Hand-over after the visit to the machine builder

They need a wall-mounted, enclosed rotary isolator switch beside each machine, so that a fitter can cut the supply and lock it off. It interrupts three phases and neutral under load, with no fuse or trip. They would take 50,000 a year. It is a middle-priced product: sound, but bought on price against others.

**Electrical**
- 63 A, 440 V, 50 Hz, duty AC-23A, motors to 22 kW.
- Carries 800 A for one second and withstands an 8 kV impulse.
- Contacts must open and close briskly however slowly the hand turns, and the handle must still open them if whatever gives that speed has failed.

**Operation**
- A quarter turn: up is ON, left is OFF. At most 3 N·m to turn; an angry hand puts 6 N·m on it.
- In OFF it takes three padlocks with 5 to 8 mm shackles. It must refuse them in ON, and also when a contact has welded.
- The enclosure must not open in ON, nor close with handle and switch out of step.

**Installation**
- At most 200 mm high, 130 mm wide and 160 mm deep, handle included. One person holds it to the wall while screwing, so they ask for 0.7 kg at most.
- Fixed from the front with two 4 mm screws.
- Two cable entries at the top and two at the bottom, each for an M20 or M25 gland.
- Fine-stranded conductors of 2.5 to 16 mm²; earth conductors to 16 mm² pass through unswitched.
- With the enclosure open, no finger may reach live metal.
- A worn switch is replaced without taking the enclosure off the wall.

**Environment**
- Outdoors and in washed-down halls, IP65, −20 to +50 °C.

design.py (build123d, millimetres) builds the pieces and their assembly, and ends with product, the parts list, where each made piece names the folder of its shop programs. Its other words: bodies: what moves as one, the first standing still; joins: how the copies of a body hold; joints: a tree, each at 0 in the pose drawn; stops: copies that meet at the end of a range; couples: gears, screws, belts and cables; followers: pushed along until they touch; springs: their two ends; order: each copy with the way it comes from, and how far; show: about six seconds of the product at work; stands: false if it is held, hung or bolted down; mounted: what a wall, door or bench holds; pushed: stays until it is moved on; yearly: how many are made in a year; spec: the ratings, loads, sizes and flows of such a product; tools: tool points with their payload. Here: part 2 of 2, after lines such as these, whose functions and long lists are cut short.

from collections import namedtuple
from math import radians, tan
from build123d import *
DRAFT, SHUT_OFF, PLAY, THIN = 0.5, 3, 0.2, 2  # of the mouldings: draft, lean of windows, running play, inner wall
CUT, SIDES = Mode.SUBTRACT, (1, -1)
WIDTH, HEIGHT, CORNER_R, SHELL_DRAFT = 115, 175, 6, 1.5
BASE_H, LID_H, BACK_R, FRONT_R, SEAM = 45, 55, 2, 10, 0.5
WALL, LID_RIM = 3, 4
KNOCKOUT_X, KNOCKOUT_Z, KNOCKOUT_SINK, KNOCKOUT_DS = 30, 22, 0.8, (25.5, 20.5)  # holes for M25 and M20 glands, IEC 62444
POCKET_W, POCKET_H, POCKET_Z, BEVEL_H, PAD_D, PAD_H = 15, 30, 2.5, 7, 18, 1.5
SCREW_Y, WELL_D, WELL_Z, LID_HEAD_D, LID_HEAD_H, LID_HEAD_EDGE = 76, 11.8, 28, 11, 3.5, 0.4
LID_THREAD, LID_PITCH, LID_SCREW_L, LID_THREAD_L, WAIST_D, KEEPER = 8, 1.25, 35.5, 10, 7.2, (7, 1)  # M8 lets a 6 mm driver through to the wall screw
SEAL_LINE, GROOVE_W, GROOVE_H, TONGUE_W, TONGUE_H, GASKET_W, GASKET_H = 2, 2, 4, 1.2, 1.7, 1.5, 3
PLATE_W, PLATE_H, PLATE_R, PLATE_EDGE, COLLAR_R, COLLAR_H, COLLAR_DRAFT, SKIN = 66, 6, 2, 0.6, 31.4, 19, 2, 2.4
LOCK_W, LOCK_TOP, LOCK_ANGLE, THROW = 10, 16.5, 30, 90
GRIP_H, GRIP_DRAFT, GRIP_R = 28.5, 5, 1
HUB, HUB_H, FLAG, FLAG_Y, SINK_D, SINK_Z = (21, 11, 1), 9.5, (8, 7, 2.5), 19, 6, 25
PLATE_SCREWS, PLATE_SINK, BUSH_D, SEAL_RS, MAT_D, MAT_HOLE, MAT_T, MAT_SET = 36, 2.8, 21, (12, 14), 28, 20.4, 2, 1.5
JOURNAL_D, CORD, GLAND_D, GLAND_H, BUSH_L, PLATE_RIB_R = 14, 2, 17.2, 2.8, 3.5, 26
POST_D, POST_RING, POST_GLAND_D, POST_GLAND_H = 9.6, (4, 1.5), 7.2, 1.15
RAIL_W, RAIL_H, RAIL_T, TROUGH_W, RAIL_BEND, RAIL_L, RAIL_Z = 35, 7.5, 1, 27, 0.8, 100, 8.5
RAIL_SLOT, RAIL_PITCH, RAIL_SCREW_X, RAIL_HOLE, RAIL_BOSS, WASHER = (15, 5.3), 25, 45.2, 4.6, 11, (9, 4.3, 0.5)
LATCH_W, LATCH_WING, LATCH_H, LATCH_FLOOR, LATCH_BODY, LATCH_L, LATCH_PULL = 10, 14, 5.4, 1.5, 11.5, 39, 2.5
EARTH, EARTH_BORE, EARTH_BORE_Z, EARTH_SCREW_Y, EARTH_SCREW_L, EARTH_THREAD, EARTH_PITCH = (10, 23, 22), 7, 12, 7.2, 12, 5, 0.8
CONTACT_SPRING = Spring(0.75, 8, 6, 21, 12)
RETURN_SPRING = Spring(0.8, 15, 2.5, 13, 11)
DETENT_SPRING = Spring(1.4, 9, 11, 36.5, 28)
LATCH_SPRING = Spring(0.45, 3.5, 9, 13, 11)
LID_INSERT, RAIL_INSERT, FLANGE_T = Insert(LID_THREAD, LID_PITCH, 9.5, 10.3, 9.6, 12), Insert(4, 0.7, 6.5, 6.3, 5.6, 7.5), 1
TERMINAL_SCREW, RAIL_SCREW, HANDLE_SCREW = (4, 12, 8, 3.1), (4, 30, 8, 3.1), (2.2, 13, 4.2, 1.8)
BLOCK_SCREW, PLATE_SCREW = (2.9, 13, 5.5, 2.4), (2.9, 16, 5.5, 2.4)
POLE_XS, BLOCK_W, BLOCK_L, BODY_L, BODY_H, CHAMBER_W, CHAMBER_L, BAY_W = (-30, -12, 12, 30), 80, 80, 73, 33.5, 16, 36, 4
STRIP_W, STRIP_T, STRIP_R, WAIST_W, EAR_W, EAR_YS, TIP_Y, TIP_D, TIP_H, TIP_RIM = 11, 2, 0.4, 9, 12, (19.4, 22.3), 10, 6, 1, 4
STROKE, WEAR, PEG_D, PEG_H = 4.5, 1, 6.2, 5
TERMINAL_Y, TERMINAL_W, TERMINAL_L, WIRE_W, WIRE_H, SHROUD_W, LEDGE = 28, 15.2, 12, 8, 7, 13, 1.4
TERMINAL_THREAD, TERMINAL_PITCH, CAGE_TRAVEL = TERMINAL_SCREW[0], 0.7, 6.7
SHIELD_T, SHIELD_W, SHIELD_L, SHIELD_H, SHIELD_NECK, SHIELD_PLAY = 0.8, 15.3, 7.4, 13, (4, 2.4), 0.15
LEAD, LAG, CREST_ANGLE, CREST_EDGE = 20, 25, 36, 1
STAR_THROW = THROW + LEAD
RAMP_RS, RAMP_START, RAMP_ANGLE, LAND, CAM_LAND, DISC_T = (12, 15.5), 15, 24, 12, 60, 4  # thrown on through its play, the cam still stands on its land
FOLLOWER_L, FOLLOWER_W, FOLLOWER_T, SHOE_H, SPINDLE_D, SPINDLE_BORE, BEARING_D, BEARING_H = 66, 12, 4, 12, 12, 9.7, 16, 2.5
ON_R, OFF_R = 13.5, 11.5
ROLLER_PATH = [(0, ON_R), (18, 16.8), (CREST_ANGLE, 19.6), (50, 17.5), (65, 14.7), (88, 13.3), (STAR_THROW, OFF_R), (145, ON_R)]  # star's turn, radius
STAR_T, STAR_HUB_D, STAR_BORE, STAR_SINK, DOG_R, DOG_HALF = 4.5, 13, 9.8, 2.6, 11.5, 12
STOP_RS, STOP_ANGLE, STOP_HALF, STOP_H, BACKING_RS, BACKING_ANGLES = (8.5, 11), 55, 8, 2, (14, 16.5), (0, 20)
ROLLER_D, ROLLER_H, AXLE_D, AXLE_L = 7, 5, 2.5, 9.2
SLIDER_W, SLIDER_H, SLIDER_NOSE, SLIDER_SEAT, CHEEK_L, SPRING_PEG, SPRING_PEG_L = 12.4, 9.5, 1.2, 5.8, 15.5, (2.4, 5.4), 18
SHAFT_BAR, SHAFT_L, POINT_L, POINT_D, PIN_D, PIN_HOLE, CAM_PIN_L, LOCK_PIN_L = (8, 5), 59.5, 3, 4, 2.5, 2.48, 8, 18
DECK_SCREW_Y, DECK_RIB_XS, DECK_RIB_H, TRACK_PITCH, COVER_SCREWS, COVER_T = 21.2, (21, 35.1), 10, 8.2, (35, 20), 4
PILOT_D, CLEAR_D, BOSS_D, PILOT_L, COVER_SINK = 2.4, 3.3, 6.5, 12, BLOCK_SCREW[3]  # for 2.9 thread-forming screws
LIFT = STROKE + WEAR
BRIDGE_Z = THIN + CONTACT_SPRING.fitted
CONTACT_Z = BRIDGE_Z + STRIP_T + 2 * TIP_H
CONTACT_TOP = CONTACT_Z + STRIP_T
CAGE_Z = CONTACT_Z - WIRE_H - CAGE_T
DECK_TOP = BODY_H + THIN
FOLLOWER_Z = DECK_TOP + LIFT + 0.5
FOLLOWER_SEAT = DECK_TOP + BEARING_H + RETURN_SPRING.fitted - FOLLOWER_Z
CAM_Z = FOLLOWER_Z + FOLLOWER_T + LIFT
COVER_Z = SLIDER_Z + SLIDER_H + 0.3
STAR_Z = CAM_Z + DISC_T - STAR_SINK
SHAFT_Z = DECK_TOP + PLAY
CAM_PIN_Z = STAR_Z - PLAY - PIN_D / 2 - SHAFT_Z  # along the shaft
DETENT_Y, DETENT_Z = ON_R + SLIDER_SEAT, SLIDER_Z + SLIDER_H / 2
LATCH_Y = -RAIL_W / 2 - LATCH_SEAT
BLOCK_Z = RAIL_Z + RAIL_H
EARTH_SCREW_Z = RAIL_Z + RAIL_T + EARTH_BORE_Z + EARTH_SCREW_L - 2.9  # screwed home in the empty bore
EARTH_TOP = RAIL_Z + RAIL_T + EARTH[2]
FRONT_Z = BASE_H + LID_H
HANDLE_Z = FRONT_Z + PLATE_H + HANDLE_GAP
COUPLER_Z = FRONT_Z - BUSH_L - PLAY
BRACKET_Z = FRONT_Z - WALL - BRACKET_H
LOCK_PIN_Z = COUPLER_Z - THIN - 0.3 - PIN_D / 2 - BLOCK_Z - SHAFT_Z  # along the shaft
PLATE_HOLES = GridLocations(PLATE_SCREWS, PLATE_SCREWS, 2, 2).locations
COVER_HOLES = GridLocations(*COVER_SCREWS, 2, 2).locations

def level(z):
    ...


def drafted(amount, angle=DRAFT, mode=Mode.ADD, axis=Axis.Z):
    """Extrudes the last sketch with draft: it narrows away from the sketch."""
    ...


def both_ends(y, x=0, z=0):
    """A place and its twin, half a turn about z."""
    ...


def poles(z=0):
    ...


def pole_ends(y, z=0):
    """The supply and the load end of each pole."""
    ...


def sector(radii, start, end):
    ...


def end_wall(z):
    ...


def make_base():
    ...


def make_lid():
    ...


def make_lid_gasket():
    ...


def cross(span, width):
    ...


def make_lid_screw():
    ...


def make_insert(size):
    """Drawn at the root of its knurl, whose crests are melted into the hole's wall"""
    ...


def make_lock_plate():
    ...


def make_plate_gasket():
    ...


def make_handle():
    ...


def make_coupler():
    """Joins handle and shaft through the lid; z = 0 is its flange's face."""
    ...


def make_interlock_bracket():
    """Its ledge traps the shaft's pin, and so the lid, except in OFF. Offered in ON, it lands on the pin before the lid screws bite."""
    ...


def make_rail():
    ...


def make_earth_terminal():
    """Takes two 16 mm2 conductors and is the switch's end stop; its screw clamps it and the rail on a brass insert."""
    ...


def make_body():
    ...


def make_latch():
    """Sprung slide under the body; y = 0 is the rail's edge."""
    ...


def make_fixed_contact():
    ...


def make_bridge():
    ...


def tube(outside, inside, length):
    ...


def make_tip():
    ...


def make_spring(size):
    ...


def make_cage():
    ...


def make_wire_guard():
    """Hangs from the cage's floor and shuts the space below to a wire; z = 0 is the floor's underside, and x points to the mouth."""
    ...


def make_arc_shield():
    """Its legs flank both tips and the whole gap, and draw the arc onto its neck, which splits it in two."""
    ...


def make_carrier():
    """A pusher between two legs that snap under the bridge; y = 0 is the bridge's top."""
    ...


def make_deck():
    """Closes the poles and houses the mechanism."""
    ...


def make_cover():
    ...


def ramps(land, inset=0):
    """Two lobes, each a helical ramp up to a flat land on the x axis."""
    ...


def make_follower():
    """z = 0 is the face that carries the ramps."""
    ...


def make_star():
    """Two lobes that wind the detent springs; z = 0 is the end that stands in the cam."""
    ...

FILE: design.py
def make_cam():
    """It turns freely round the shaft; z = 0 is the underside of its disc."""
    foot = SHAFT_Z + PLAY - CAM_Z
    with BuildPart() as p:
        with BuildSketch():
            Circle(RAMP_RS[1] + PLAY)
        drafted(DISC_T)
        with Locations(Rot(0, 0, -RAMP_START - RAMP_ANGLE - 2 * LAND) * Rot(180, 0, 0)):
            add(ramps(CAM_LAND))
        with BuildSketch():  # journal
            Circle(SPINDLE_D / 2)
        drafted(foot)
        with BuildSketch(level(foot)):
            Circle(SPINDLE_BORE / 2)
        drafted(DISC_T - foot, -DRAFT, CUT)
        with BuildSketch(level(DISC_T)):  # the star's seat
            Circle(STAR_HUB_D / 2 + PLAY)
            with PolarLocations(0, 2, STOP_ANGLE):  # its dogs have their play in these, and bear on their floors
                add(sector((SPINDLE_D / 2 + PLAY, DOG_R + 2 * PLAY), -DOG_HALF - 1, DOG_HALF + LAG))
        extrude(amount=-STAR_SINK - 0.05, mode=CUT)
    return p.part


def make_slider():
    """A fork for the roller, and a peg between two cheeks for the spring; z = 0 is the spring's seat."""
    nose = -SLIDER_SEAT - SLIDER_NOSE
    with BuildPart() as p:
        with BuildSketch():
            Rectangle(SLIDER_W, SLIDER_H)
        drafted(nose)
        with BuildSketch(level(nose)):
            Rectangle(SLIDER_W + 1, ROLLER_H + 2 * PLAY)
        drafted(-THIN - nose, mode=CUT)
        with BuildSketch(Plane.XZ), Locations((0, nose)):
            SlotOverall(2 * SLIDER_NOSE + AXLE_D, AXLE_D + PLAY, 90)
        extrude(amount=SLIDER_H, both=True, mode=CUT)
        with BuildSketch():
            Rectangle(SLIDER_W, SLIDER_H)
            Rectangle(DETENT_SPRING.outside + 2 * PLAY, SLIDER_W, mode=CUT)
        drafted(CHEEK_L)
        with BuildSketch():
            Rectangle(*SPRING_PEG)
        drafted(SPRING_PEG_L)
    return p.part


def make_roller():
    with BuildPart() as p:
        Cylinder(ROLLER_D / 2, ROLLER_H)
        Cylinder(AXLE_D / 2, AXLE_L)
    return p.part


def make_shaft():
    """Flat bar, pointed to find the lid. Its lower pin keeps it under the star."""
    r = POINT_D / 2 + POINT_L
    with BuildPart() as p:
        with BuildSketch():
            Rectangle(*SHAFT_BAR)
        extrude(amount=SHAFT_L)
        with BuildSketch(Plane.XZ):
            Polygon((0, 0), (r, 0), (r, SHAFT_L - POINT_L), (POINT_D / 2, SHAFT_L), (0, SHAFT_L), align=None)
        revolve(axis=Axis.Z, mode=Mode.INTERSECT)
        with Locations(Plane.XZ), Locations((0, CAM_PIN_Z), (0, LOCK_PIN_Z)):
            Hole(PIN_HOLE / 2)
    return p.part


def make_screw(d, length, head_d, head_h, pointed=True):
    """Bought pan head screw with a cross recess; thread-forming ones have a point."""
    tip, point = (0.1, 0.8) if pointed else (0.38, 0.12)
    with BuildPart() as p:
        with BuildSketch(Plane.XZ) as s:
            Polygon((0, -length), (tip * d, -length), (d / 2, point * d - length), (d / 2, 0),
                    (head_d / 2, 0), (head_d / 2, head_h), (0, head_h), align=None)
            fillet(s.vertices().group_by(Axis.Y)[-1].sort_by(Axis.X)[-1], head_h / 2)
        revolve(axis=Axis.Z)
        with BuildSketch(level(head_h)):
            Polygon(cross(d, d / 4), align=None)
        extrude(amount=-0.6 * head_h, mode=CUT)
    return p.part


def make_earth_screw():
    with BuildPart() as p:
        add(tube(EARTH_THREAD, 0, -EARTH_SCREW_L))
        chamfer(p.edges().sort_by(Axis.Z)[0], 0.6)
        with BuildSketch():
            RegularPolygon(EARTH_THREAD / 4, 6, major_radius=False)
        extrude(amount=-3, mode=CUT)
    return p.part


def make_o_ring(bore, cord):
    with BuildPart() as p:
        Torus((bore + cord) / 2, cord / 2)
    return p.part


BOX = Pos(0, 0, HEIGHT / 2) * Rot(0, 0, -90) * Rot(90, 0, 0)
BLOCK = BOX * Pos(0, 0, BLOCK_Z)
SHAFT = BLOCK * Pos(0, 0, SHAFT_Z)
ALONG_Y = Rot(-90, 0, 0)

if __name__ == "__main__":
    lid_screw, insert, earth_terminal = make_lid_screw(), make_insert(LID_INSERT), make_earth_terminal()
    contact, bridge, tip, cage, shield = make_fixed_contact(), make_bridge(), make_tip(), make_cage(), make_arc_shield()
    guard = make_wire_guard()
    carrier, slider, roller, keeper = make_carrier(), make_slider(), make_roller(), make_o_ring(*KEEPER)
    contact_spring, detent_spring = make_spring(CONTACT_SPRING), make_spring(DETENT_SPRING)
    terminal_screw, earth_screw = make_screw(*TERMINAL_SCREW, pointed=False), make_earth_screw()
    block_screw, plate_screw, rail_screw = make_screw(*BLOCK_SCREW), make_screw(*PLATE_SCREW), make_screw(*RAIL_SCREW, pointed=False)
    rail_insert, washer, post_ring = make_insert(RAIL_INSERT), tube(*WASHER), make_o_ring(*POST_RING)
    assembly = Compound(children=[
        BOX * make_base(),  # Base-1
        BOX * Pos(0, 0, BASE_H) * make_lid(),  # Lid-1
        BOX * Pos(0, 0, BASE_H + GROOVE_H - GASKET_H) * make_lid_gasket(),  # Lid gasket-1
        *[BOX * at * lid_screw for at in both_ends(SCREW_Y, z=BASE_H + WELL_Z)],  # Lid screw
        *[BOX * at * keeper for at in both_ends(SCREW_Y, z=BASE_H + WELL_Z - LID_SCREW_L + LID_THREAD_L + KEEPER[1] / 2)],  # Keeper ring
        *[BOX * at * insert for at in both_ends(SCREW_Y, z=BASE_H)],  # Insert
        BOX * Pos(0, 0, FRONT_Z) * make_lock_plate(),  # Lock plate-1
        BOX * Pos(0, 0, FRONT_Z) * make_plate_gasket(),  # Plate gasket-1
        *[BOX * Pos(0, 0, FRONT_Z + PLATE_H - PLATE_SINK) * at * plate_screw for at in PLATE_HOLES],  # Plate screw
        BOX * Pos(0, 0, BRACKET_Z) * make_interlock_bracket(),  # Interlock bracket-1
        *[BOX * Pos(0, 0, FRONT_Z - WALL - POST_GLAND_H / 2) * at * post_ring for at in PLATE_HOLES],  # Post O-ring
        BOX * Pos(0, 0, COUPLER_Z) * make_coupler(),  # Coupler-1
        BOX * Pos(0, 0, FRONT_Z - BUSH_L + GLAND_H - CORD / 2) * make_o_ring(JOURNAL_D, CORD),  # O-ring-1
        BOX * Pos(0, 0, HANDLE_Z) * make_handle(),  # Handle-1
        BOX * Pos(0, 0, HANDLE_Z + SINK_Z) * make_screw(*HANDLE_SCREW),  # Handle screw-1
        BOX * Pos(0, 0, RAIL_Z) * make_rail(),  # Rail-1
        *[BOX * at * earth_terminal for at in both_ends(0, RAIL_SCREW_X, RAIL_Z + RAIL_T)],  # Earth terminal
        *[BOX * at * rail_insert for at in both_ends(0, RAIL_SCREW_X, RAIL_Z)],  # Rail insert
        *[BOX * at * washer for at in both_ends(0, RAIL_SCREW_X, EARTH_TOP)],  # Spring washer
        *[BOX * at * rail_screw for at in both_ends(0, RAIL_SCREW_X, EARTH_TOP + WASHER[2])],  # Rail screw
        *[BOX * Pos(0, 0, EARTH_SCREW_Z) * at * earth_screw for at in GridLocations(2 * RAIL_SCREW_X, 2 * EARTH_SCREW_Y, 2, 2)],  # Earth screw
        BLOCK * make_body(),  # Switch body-1
        BLOCK * Pos(0, -RAIL_W / 2) * make_latch(),  # Rail latch-1
        BLOCK * Pos(0, LATCH_Y - LATCH_SPRING.fitted, -THIN) * ALONG_Y * make_spring(LATCH_SPRING),  # Latch spring-1
        *[BLOCK * at * contact_spring for at in poles(THIN)],  # Contact spring
        *[BLOCK * at * bridge for at in poles(BRIDGE_Z)],  # Bridge
        *[BLOCK * at * Rot(90, 0, 0) * carrier for at in poles(BRIDGE_Z + STRIP_T)],  # Carrier
        *[BLOCK * at * tip for z in (BRIDGE_Z + STRIP_T, CONTACT_Z - TIP_H) for at in pole_ends(TIP_Y, z)],  # Contact tip
        *[BLOCK * at * contact for at in pole_ends(0, CONTACT_Z)],  # Fixed contact
        *[BLOCK * at * Rot(90, 0, 0) * shield for at in pole_ends(TIP_Y + SHIELD_L + SHIELD_PLAY, CONTACT_TOP - SHIELD_H / 2)],  # Arc shield
        *[BLOCK * at * cage for at in pole_ends(TERMINAL_Y, CAGE_Z)],  # Terminal cage
        *[BLOCK * at * Rot(0, 0, 90) * guard for at in pole_ends(TERMINAL_Y, CAGE_Z)],  # Wire guard
        *[BLOCK * at * terminal_screw for at in pole_ends(TERMINAL_Y, CONTACT_TOP + TERMINAL_SCREW[1])],  # Terminal screw
        BLOCK * Pos(0, 0, BODY_H) * make_deck(),  # Deck-1
        *[BLOCK * at * block_screw for at in both_ends(DECK_SCREW_Y, z=DECK_TOP)],  # Block screw
        BLOCK * Pos(0, 0, DECK_TOP + BEARING_H) * make_spring(RETURN_SPRING),  # Return spring-1
        BLOCK * Pos(0, 0, FOLLOWER_Z + FOLLOWER_T) * make_follower(),  # Follower-1
        BLOCK * Pos(0, 0, CAM_Z) * make_cam(),  # Cam-1
        BLOCK * Pos(0, 0, STAR_Z) * make_star(),  # Star wheel-1
        *[BLOCK * at * roller for at in both_ends(ON_R, z=DETENT_Z)],  # Detent roller
        *[BLOCK * at * ALONG_Y * slider for at in both_ends(DETENT_Y, z=DETENT_Z)],  # Detent slider
        *[BLOCK * at * ALONG_Y * detent_spring for at in both_ends(DETENT_Y, z=DETENT_Z)],  # Detent spring
        BLOCK * Pos(0, 0, COVER_Z) * make_cover(),  # Mechanism cover-1
        *[BLOCK * Pos(0, 0, COVER_Z + COVER_T - COVER_SINK) * at * block_screw for at in COVER_HOLES],  # Block screw
        SHAFT * make_shaft(),  # Shaft-1
        SHAFT * Pos(0, -CAM_PIN_L / 2, CAM_PIN_Z) * ALONG_Y * tube(PIN_D, 0, CAM_PIN_L),  # Cam pin-1
        SHAFT * Pos(0, -LOCK_PIN_L / 2, LOCK_PIN_Z) * ALONG_Y * tube(PIN_D, 0, LOCK_PIN_L),  # Interlock pin-1
    ])


def copies(name, count, first=1):
    return [f"{name}-{n}" for n in range(first, first + count)]


def spot(x, y, z):
    """A point of the switch block, in the product's frame."""
    return [-BLOCK_Z - z, -x, HEIGHT / 2 + y]


FRONT, BACK, UP, DOWN, RIGHT = [-1, 0, 0], [1, 0, 0], [0, 0, 1], [0, 0, -1], [0, -1, 0]


def joint(name, kind, at, span, **words):
    return {"name": name, "type": kind, "on": "frame", "moves": name, "at": spot(*at), "axis": FRONT, **({"range": span} if span else {}), **words}


def spring(copy, seat, body, end):
    return {"copy": copy, "from": ["frame", spot(*seat)], "to": [body, spot(*end)]}


def put(*names, way=FRONT, travel=60):
    return {"put": list(names), "from": way, "travel": travel}


def group(name, first, *steps):
    return {"group": name, "steps": [{"put": [first]}, *steps]}


GREY, BLACK, FILLED = "#d0d0d2 plastic", "black plastic", "PA6-GF30 V0"
# Both gaskets are of 40 Shore A, so that the lid screws close the rim at 0.8 N m.
MADE = {
    "Base": ("PC", GREY), "Lid": ("PC", GREY), "Lid gasket": ("rubber EPDM", "black rubber"), "Lid screw": ("stainless steel 304", "blackened steel"),
    "Lock plate": ("PC", "#f0cd1e plastic"), "Plate gasket": ("rubber EPDM", "black rubber"), "Handle": ("PC", "#e0302c plastic"),
    "Coupler": ("PBT-GF30", BLACK), "Interlock bracket": (FILLED, BLACK), "Shaft": ("free-cutting steel 11SMnPb30", "zinc steel"),
    "Earth terminal": ("brass C360", "tin"), "Star wheel": ("sintered steel", "steel"), "Detent roller": ("sintered steel", "steel"),
    "Switch body": (FILLED, "grey plastic"), "Deck": (FILLED, "grey plastic"), "Mechanism cover": (FILLED, BLACK), "Rail latch": ("acetal (POM)", "white plastic"),
    "Fixed contact": ("copper ETP", "silver"), "Bridge": ("copper ETP", "silver"), "Contact tip": ("silver contact AgNi", "silver"),
    "Terminal cage": ("structural steel S355", "zinc steel"), "Wire guard": ("steel DC01", "zinc steel"), "Arc shield": ("steel DC01", "nickel"), "Carrier": (FILLED, BLACK),
    "Cam": ("acetal (POM)", "white plastic"), "Follower": (FILLED, BLACK), "Detent slider": ("acetal (POM)", "white plastic"),
    "Contact spring": ("stainless steel 304", "stainless steel"), "Return spring": ("spring steel", "steel"),
    "Detent spring": ("spring steel", "steel"), "Latch spring": ("spring steel", "steel"),
}
BOUGHT = {
    "Keeper ring": "ORING 7x1", "O-ring": "ORING 14x2", "Cam pin": "ISO2338 2.5x8", "Interlock pin": "ISO2338 2.5x18",
    "Terminal screw": "ISO7045 M4x12", "Earth screw": "ISO4026 M5x12", "Rail screw": "ISO7045 M4x30", "Spring washer": "DIN137 M4",
    "Block screw": "TAPPING 2.9x13", "Plate screw": "TAPPING 2.9x16", "Handle screw": "TAPPING 2.2x13", "Post O-ring": "ORING 4x1.5",
}
POLES, ENDS, PAIR = range(1, 5), range(1, 9), (1, 2)
LID_LIFT = 80
SCREWS_OUT = {f"lid screw {n}": LID_LIFT / LID_PITCH * 360 for n in PAIR}
LID_OFF = {"lid": LID_LIFT, **SCREWS_OUT}

product = {
    "name": "Enclosed rotary isolator switch, four poles, 63 A",
    "yearly": 50000,
    "pieces": {
        **{name: {"folder": name.lower().replace(" ", "_"), "material": material, "finish": finish} for name, (material, finish) in MADE.items()},
        **{name: {"bought": size} for name, size in BOUGHT.items()},
        **{name: {"bought": f"flanged heat-set insert M{size.thread} x {size.length}, knurled {size.knurl} for a hole of {size.hole}", "material": "brass C360", "finish": "brass",
                  "threads": [{"male": False, "d": size.thread, "pitch": size.pitch, "from": [0, 0, 0], "to": [0, 0, -size.length]}]}
           for name, size in (("Insert", LID_INSERT), ("Rail insert", RAIL_INSERT))},
        "Rail": {"bought": "slotted top-hat rail 35 x 7.5, IEC 60715, cut to 100", "material": "galvanised steel DX51D", "finish": "zinc steel"},
    },
    "bodies": {
        "frame": ["Base-1"],
        "lid": ["Lid-1", "Lid gasket-1", "Lock plate-1", "Plate gasket-1", "O-ring-1", "Interlock bracket-1", *copies("Plate screw", 4), *copies("Post O-ring", 4)],
        "handle": ["Handle-1", "Handle screw-1", "Coupler-1"],
        "shaft": ["Shaft-1", "Cam pin-1", "Interlock pin-1"],
        "star": ["Star wheel-1"],
        "cam": ["Cam-1"],
        "follower": ["Follower-1"],
        "latch": ["Rail latch-1"],
        **{f"pole {n}": [f"Carrier-{n}", f"Bridge-{n}", *copies("Contact tip", 2, 2 * n - 1)] for n in POLES},
        **{f"detent {n}": [f"Detent slider-{n}", f"Detent spring-{n}"] for n in PAIR},
        **{f"roller {n}": [f"Detent roller-{n}"] for n in PAIR},
        **{f"lid screw {n}": [f"Lid screw-{n}", f"Keeper ring-{n}"] for n in PAIR},
        **{f"terminal screw {n}": [f"Terminal screw-{n}"] for n in ENDS},
        **{f"cage {n}": [f"Terminal cage-{n}", f"Wire guard-{n}"] for n in ENDS},
    },
    "joins": [
        ["Rail latch-1", "Switch body-1", "snap"],
        *[[copy, "Base-1", "press"] for copy in copies("Insert", 2) + copies("Rail insert", 2)],  # knurled and melted in
        *[[pin, "Shaft-1", "press"] for pin in ("Cam pin-1", "Interlock pin-1")],
        *[[f"Bridge-{n}", f"Carrier-{n}", "snap"] for n in POLES],
        # The tips are resistance-brazed, not in a furnace, so the strip stays hard and keeps its silver
        *[[f"Contact tip-{n}", f"Bridge-{(n + 1) // 2}", "braze"] for n in ENDS],
        *[[f"Contact tip-{n + len(ENDS)}", f"Fixed contact-{n}", "braze"] for n in ENDS],
        *[[f"Wire guard-{n}", f"Terminal cage-{n}", "weld"] for n in ENDS],  # spot-welded, then plated
    ],
    "joints": [
        # A lid screw is free after 6 turns, and then goes with the lid, captive
        *[joint(name, "screw", (0, side * SCREW_Y, BASE_H - BLOCK_Z), [0, SCREWS_OUT[name]], pitch=LID_PITCH, comes_out=True) for name, side in zip(SCREWS_OUT, SIDES)],
        joint("lid", "slide", (0, 0, BASE_H - BLOCK_Z), [0, LID_LIFT], comes_out=True, after={"handle": THROW, **SCREWS_OUT}),
        joint("handle", "hinge", (0, 0, FRONT_Z - BLOCK_Z), [0, THROW], on="lid"),
        joint("shaft", "hinge", (0, 0, COVER_Z), [0, THROW]),
        joint("star", "hinge", (0, 0, DETENT_Z), [0, STAR_THROW], holds_by=["Detent roller-1", "Star wheel-1"]),
        joint("cam", "hinge", (0, 0, CAM_Z), [-LAG, STAR_THROW]),
        joint("follower", "slide", (0, 0, FOLLOWER_Z), [-LIFT, 0]),
        joint("latch", "slide", (0, LATCH_Y, -THIN), [0, LATCH_PULL], axis=DOWN),
        *[joint(f"pole {n}", "slide", (x, 0, BODY_H), [-STROKE, 0]) for n, x in zip(POLES, POLE_XS)],
        *[joint(f"detent {n}", "slide", (0, side * DETENT_Y, DETENT_Z), [OFF_R - ON_R, dict(ROLLER_PATH)[CREST_ANGLE] - ON_R], axis=[0, 0, side]) for n, side in zip(PAIR, SIDES)],
        *[joint(f"roller {n}", "hinge", (0, side * ON_R, DETENT_Z), None, on=f"detent {n}") for n, side in zip(PAIR, SIDES)],
        *[joint(f"cage {n}", "slide", at.position, [0, CAGE_TRAVEL]) for n, at in zip(ENDS, pole_ends(TERMINAL_Y, CONTACT_Z))],
        *[joint(f"terminal screw {n}", "hinge", at.position, [0, CAGE_TRAVEL / TERMINAL_PITCH * 360], axis=BACK) for n, at in zip(ENDS, pole_ends(TERMINAL_Y, CONTACT_Z))],
    ],
    "stops": [
        *[{"joint": "handle", "at": end, "between": ["Handle-1", "Lock plate-1"]} for end in (0, THROW)],
        *[{"joint": "star", "at": end, "between": ["Star wheel-1", "Mechanism cover-1"]} for end in (0, STAR_THROW)],
        *[{"joint": "latch", "at": end, "between": ["Rail latch-1", "Switch body-1"]} for end in (0, LATCH_PULL)],
        *[{"joint": f"pole {n}", "at": 0, "between": [f"Contact tip-{2 * n}", f"Contact tip-{2 * n + len(ENDS)}"]} for n in POLES],
    ],
    "couples": [{"follows": f"cage {n}", "drive": f"terminal screw {n}", "ratio": TERMINAL_PITCH / 360, "between": [f"Terminal cage-{n}", f"Terminal screw-{n}"]} for n in ENDS],
    "followers": [
        {"joint": "shaft", "between": ["Shaft-1", "Coupler-1"], "pushed": True},
        {"joint": "star", "between": ["Star wheel-1", "Shaft-1"], "pushed": True},
        {"joint": "cam", "between": ["Cam-1", "Star wheel-1"], "pushed": True},
        {"joint": "follower", "between": ["Follower-1", "Cam-1"], "toward": 1},
        *[{"joint": f"pole {n}", "between": [f"Carrier-{n}", "Follower-1"], "toward": 1} for n in POLES],
        *[{"joint": f"detent {n}", "between": [f"Detent roller-{n}", "Star wheel-1"], "toward": -1} for n in PAIR],
    ],
    "springs": [
        spring("Return spring-1", (0, 0, DECK_TOP + BEARING_H), "follower", (0, 0, FOLLOWER_Z + FOLLOWER_SEAT)),
        spring("Latch spring-1", (0, LATCH_Y - LATCH_SPRING.fitted, -THIN), "latch", (0, LATCH_Y, -THIN)),
        *[spring(f"Contact spring-{n}", (x, 0, THIN), f"pole {n}", (x, 0, BRIDGE_Z)) for n, x in zip(POLES, POLE_XS)],
        *[spring(f"Detent spring-{n}", (0, side * (DETENT_Y + DETENT_SPRING.fitted), DETENT_Z), f"detent {n}", (0, side * DETENT_Y, DETENT_Z)) for n, side in zip(PAIR, SIDES)],
    ],
    "order": [
        *[group(f"pole {n}", f"Bridge-{n}", put(*copies("Contact tip", 2, 2 * n - 1)), put(f"Carrier-{n}")) for n in POLES],
        *[group(f"cage {n}", f"Terminal cage-{n}", put(f"Wire guard-{n}", way=BACK)) for n in ENDS],
        *[group(f"terminal {n}", f"Fixed contact-{n}", put(f"Contact tip-{n + len(ENDS)}", way=BACK),
                put(f"@cage {n}", way=UP if n % 2 else DOWN), put(f"Terminal screw-{n}")) for n in ENDS],
        group("shaft", "Shaft-1", put("Cam pin-1", way=UP)),
        *[group(f"slider {n}", f"Detent slider-{n}", put(f"Detent roller-{n}", way=[0, 0, -side]), put(f"Detent spring-{n}", way=[0, 0, side])) for n, side in zip(PAIR, SIDES)],
        group("detent", "Star wheel-1", put("@slider 1", way=UP), put("@slider 2", way=DOWN)),
        group("latch", "Rail latch-1", put("Latch spring-1")),
        group("switch", "Switch body-1",
              {"put": ["@latch"], "path": [[0, 0, LATCH_L + THIN], [2 * LATCH_H, 0, 0]]},
              put(*copies("Contact spring", 4), *copies("Arc shield", 8)),
              put(*[f"@pole {n}" for n in POLES]), put(*[f"@terminal {n}" for n in ENDS]),  # a jig's pins hold the carriers down and guide the deck
              put("Deck-1"), put(*copies("Block screw", 2)),
              put("Return spring-1"), put("Follower-1"), put("Cam-1"), put("@shaft"), put("@detent"),
              put("Mechanism cover-1"), put(*copies("Block screw", 4, 3)), put("Interlock bracket-1"), put("Interlock pin-1", way=UP),
              put("Rail-1", way=RIGHT, travel=RAIL_L)),
        group("lid", "Lid-1", put("Lid gasket-1", way=BACK), put(*copies("Lid screw", 2)), put(*copies("Keeper ring", 2), way=BACK)),
        {"put": ["Base-1"]},
        put(*copies("Insert", 2), *copies("Rail insert", 2)), put("@switch"),
        put(*copies("Earth terminal", 2)), put(*copies("Spring washer", 2), *copies("Earth screw", 4)), put(*copies("Rail screw", 2)),
        put("Coupler-1"), put("O-ring-1", *copies("Post O-ring", 4)), put("@lid", travel=FRONT_Z),
        put("Plate gasket-1"), put("Lock plate-1"), put(*copies("Plate screw", 4)), put("Handle-1"), put("Handle screw-1"),
    ],
    "show": [{"move": move, "seconds": 1.5} for move in ({"handle": THROW}, LID_OFF, dict.fromkeys(LID_OFF, 0), {"handle": 0})],
    "spec": {
        "volts": 440, "amps": 63, "hz": 50, "ka": 0.8, "bil_kv": 8, "watts_lost": 12, "ip": 65, "celsius": [-25, 70], "use": "outdoor",
        "size": [HANDLE_Z + GRIP_H + PAD_H, WIDTH, HEIGHT],
        "mates": [["Rail-1", "DIN rail"], ["Switch body-1", "DIN foot", spot(0, 0, 0), BACK],
                  *[["Base-1", f"gland hole {size}", spot(KNOCKOUT_X, end_wall(KNOCKOUT_Z) - sink, KNOCKOUT_Z - BLOCK_Z), [tan(radians(SHELL_DRAFT)), 0, 1]]
                    for size, sink in (("M20", KNOCKOUT_SINK), ("M25", 0))]],
        "swap": {"pull": FRONT, "grip": "Switch body-1", "release": "latch", "live": False, "tools": True},  # it tilts off its hook first
        "work": [{"drive": "handle", "by": "hand", "out": "pole 1", "travel": STROKE}],
        "loads": [{"joint": "handle", "newton_metres": 6}],  # a hand's full force; it works at about 2.3
    },
    "stands": False,
    "mounted": ["Base-1"],
}
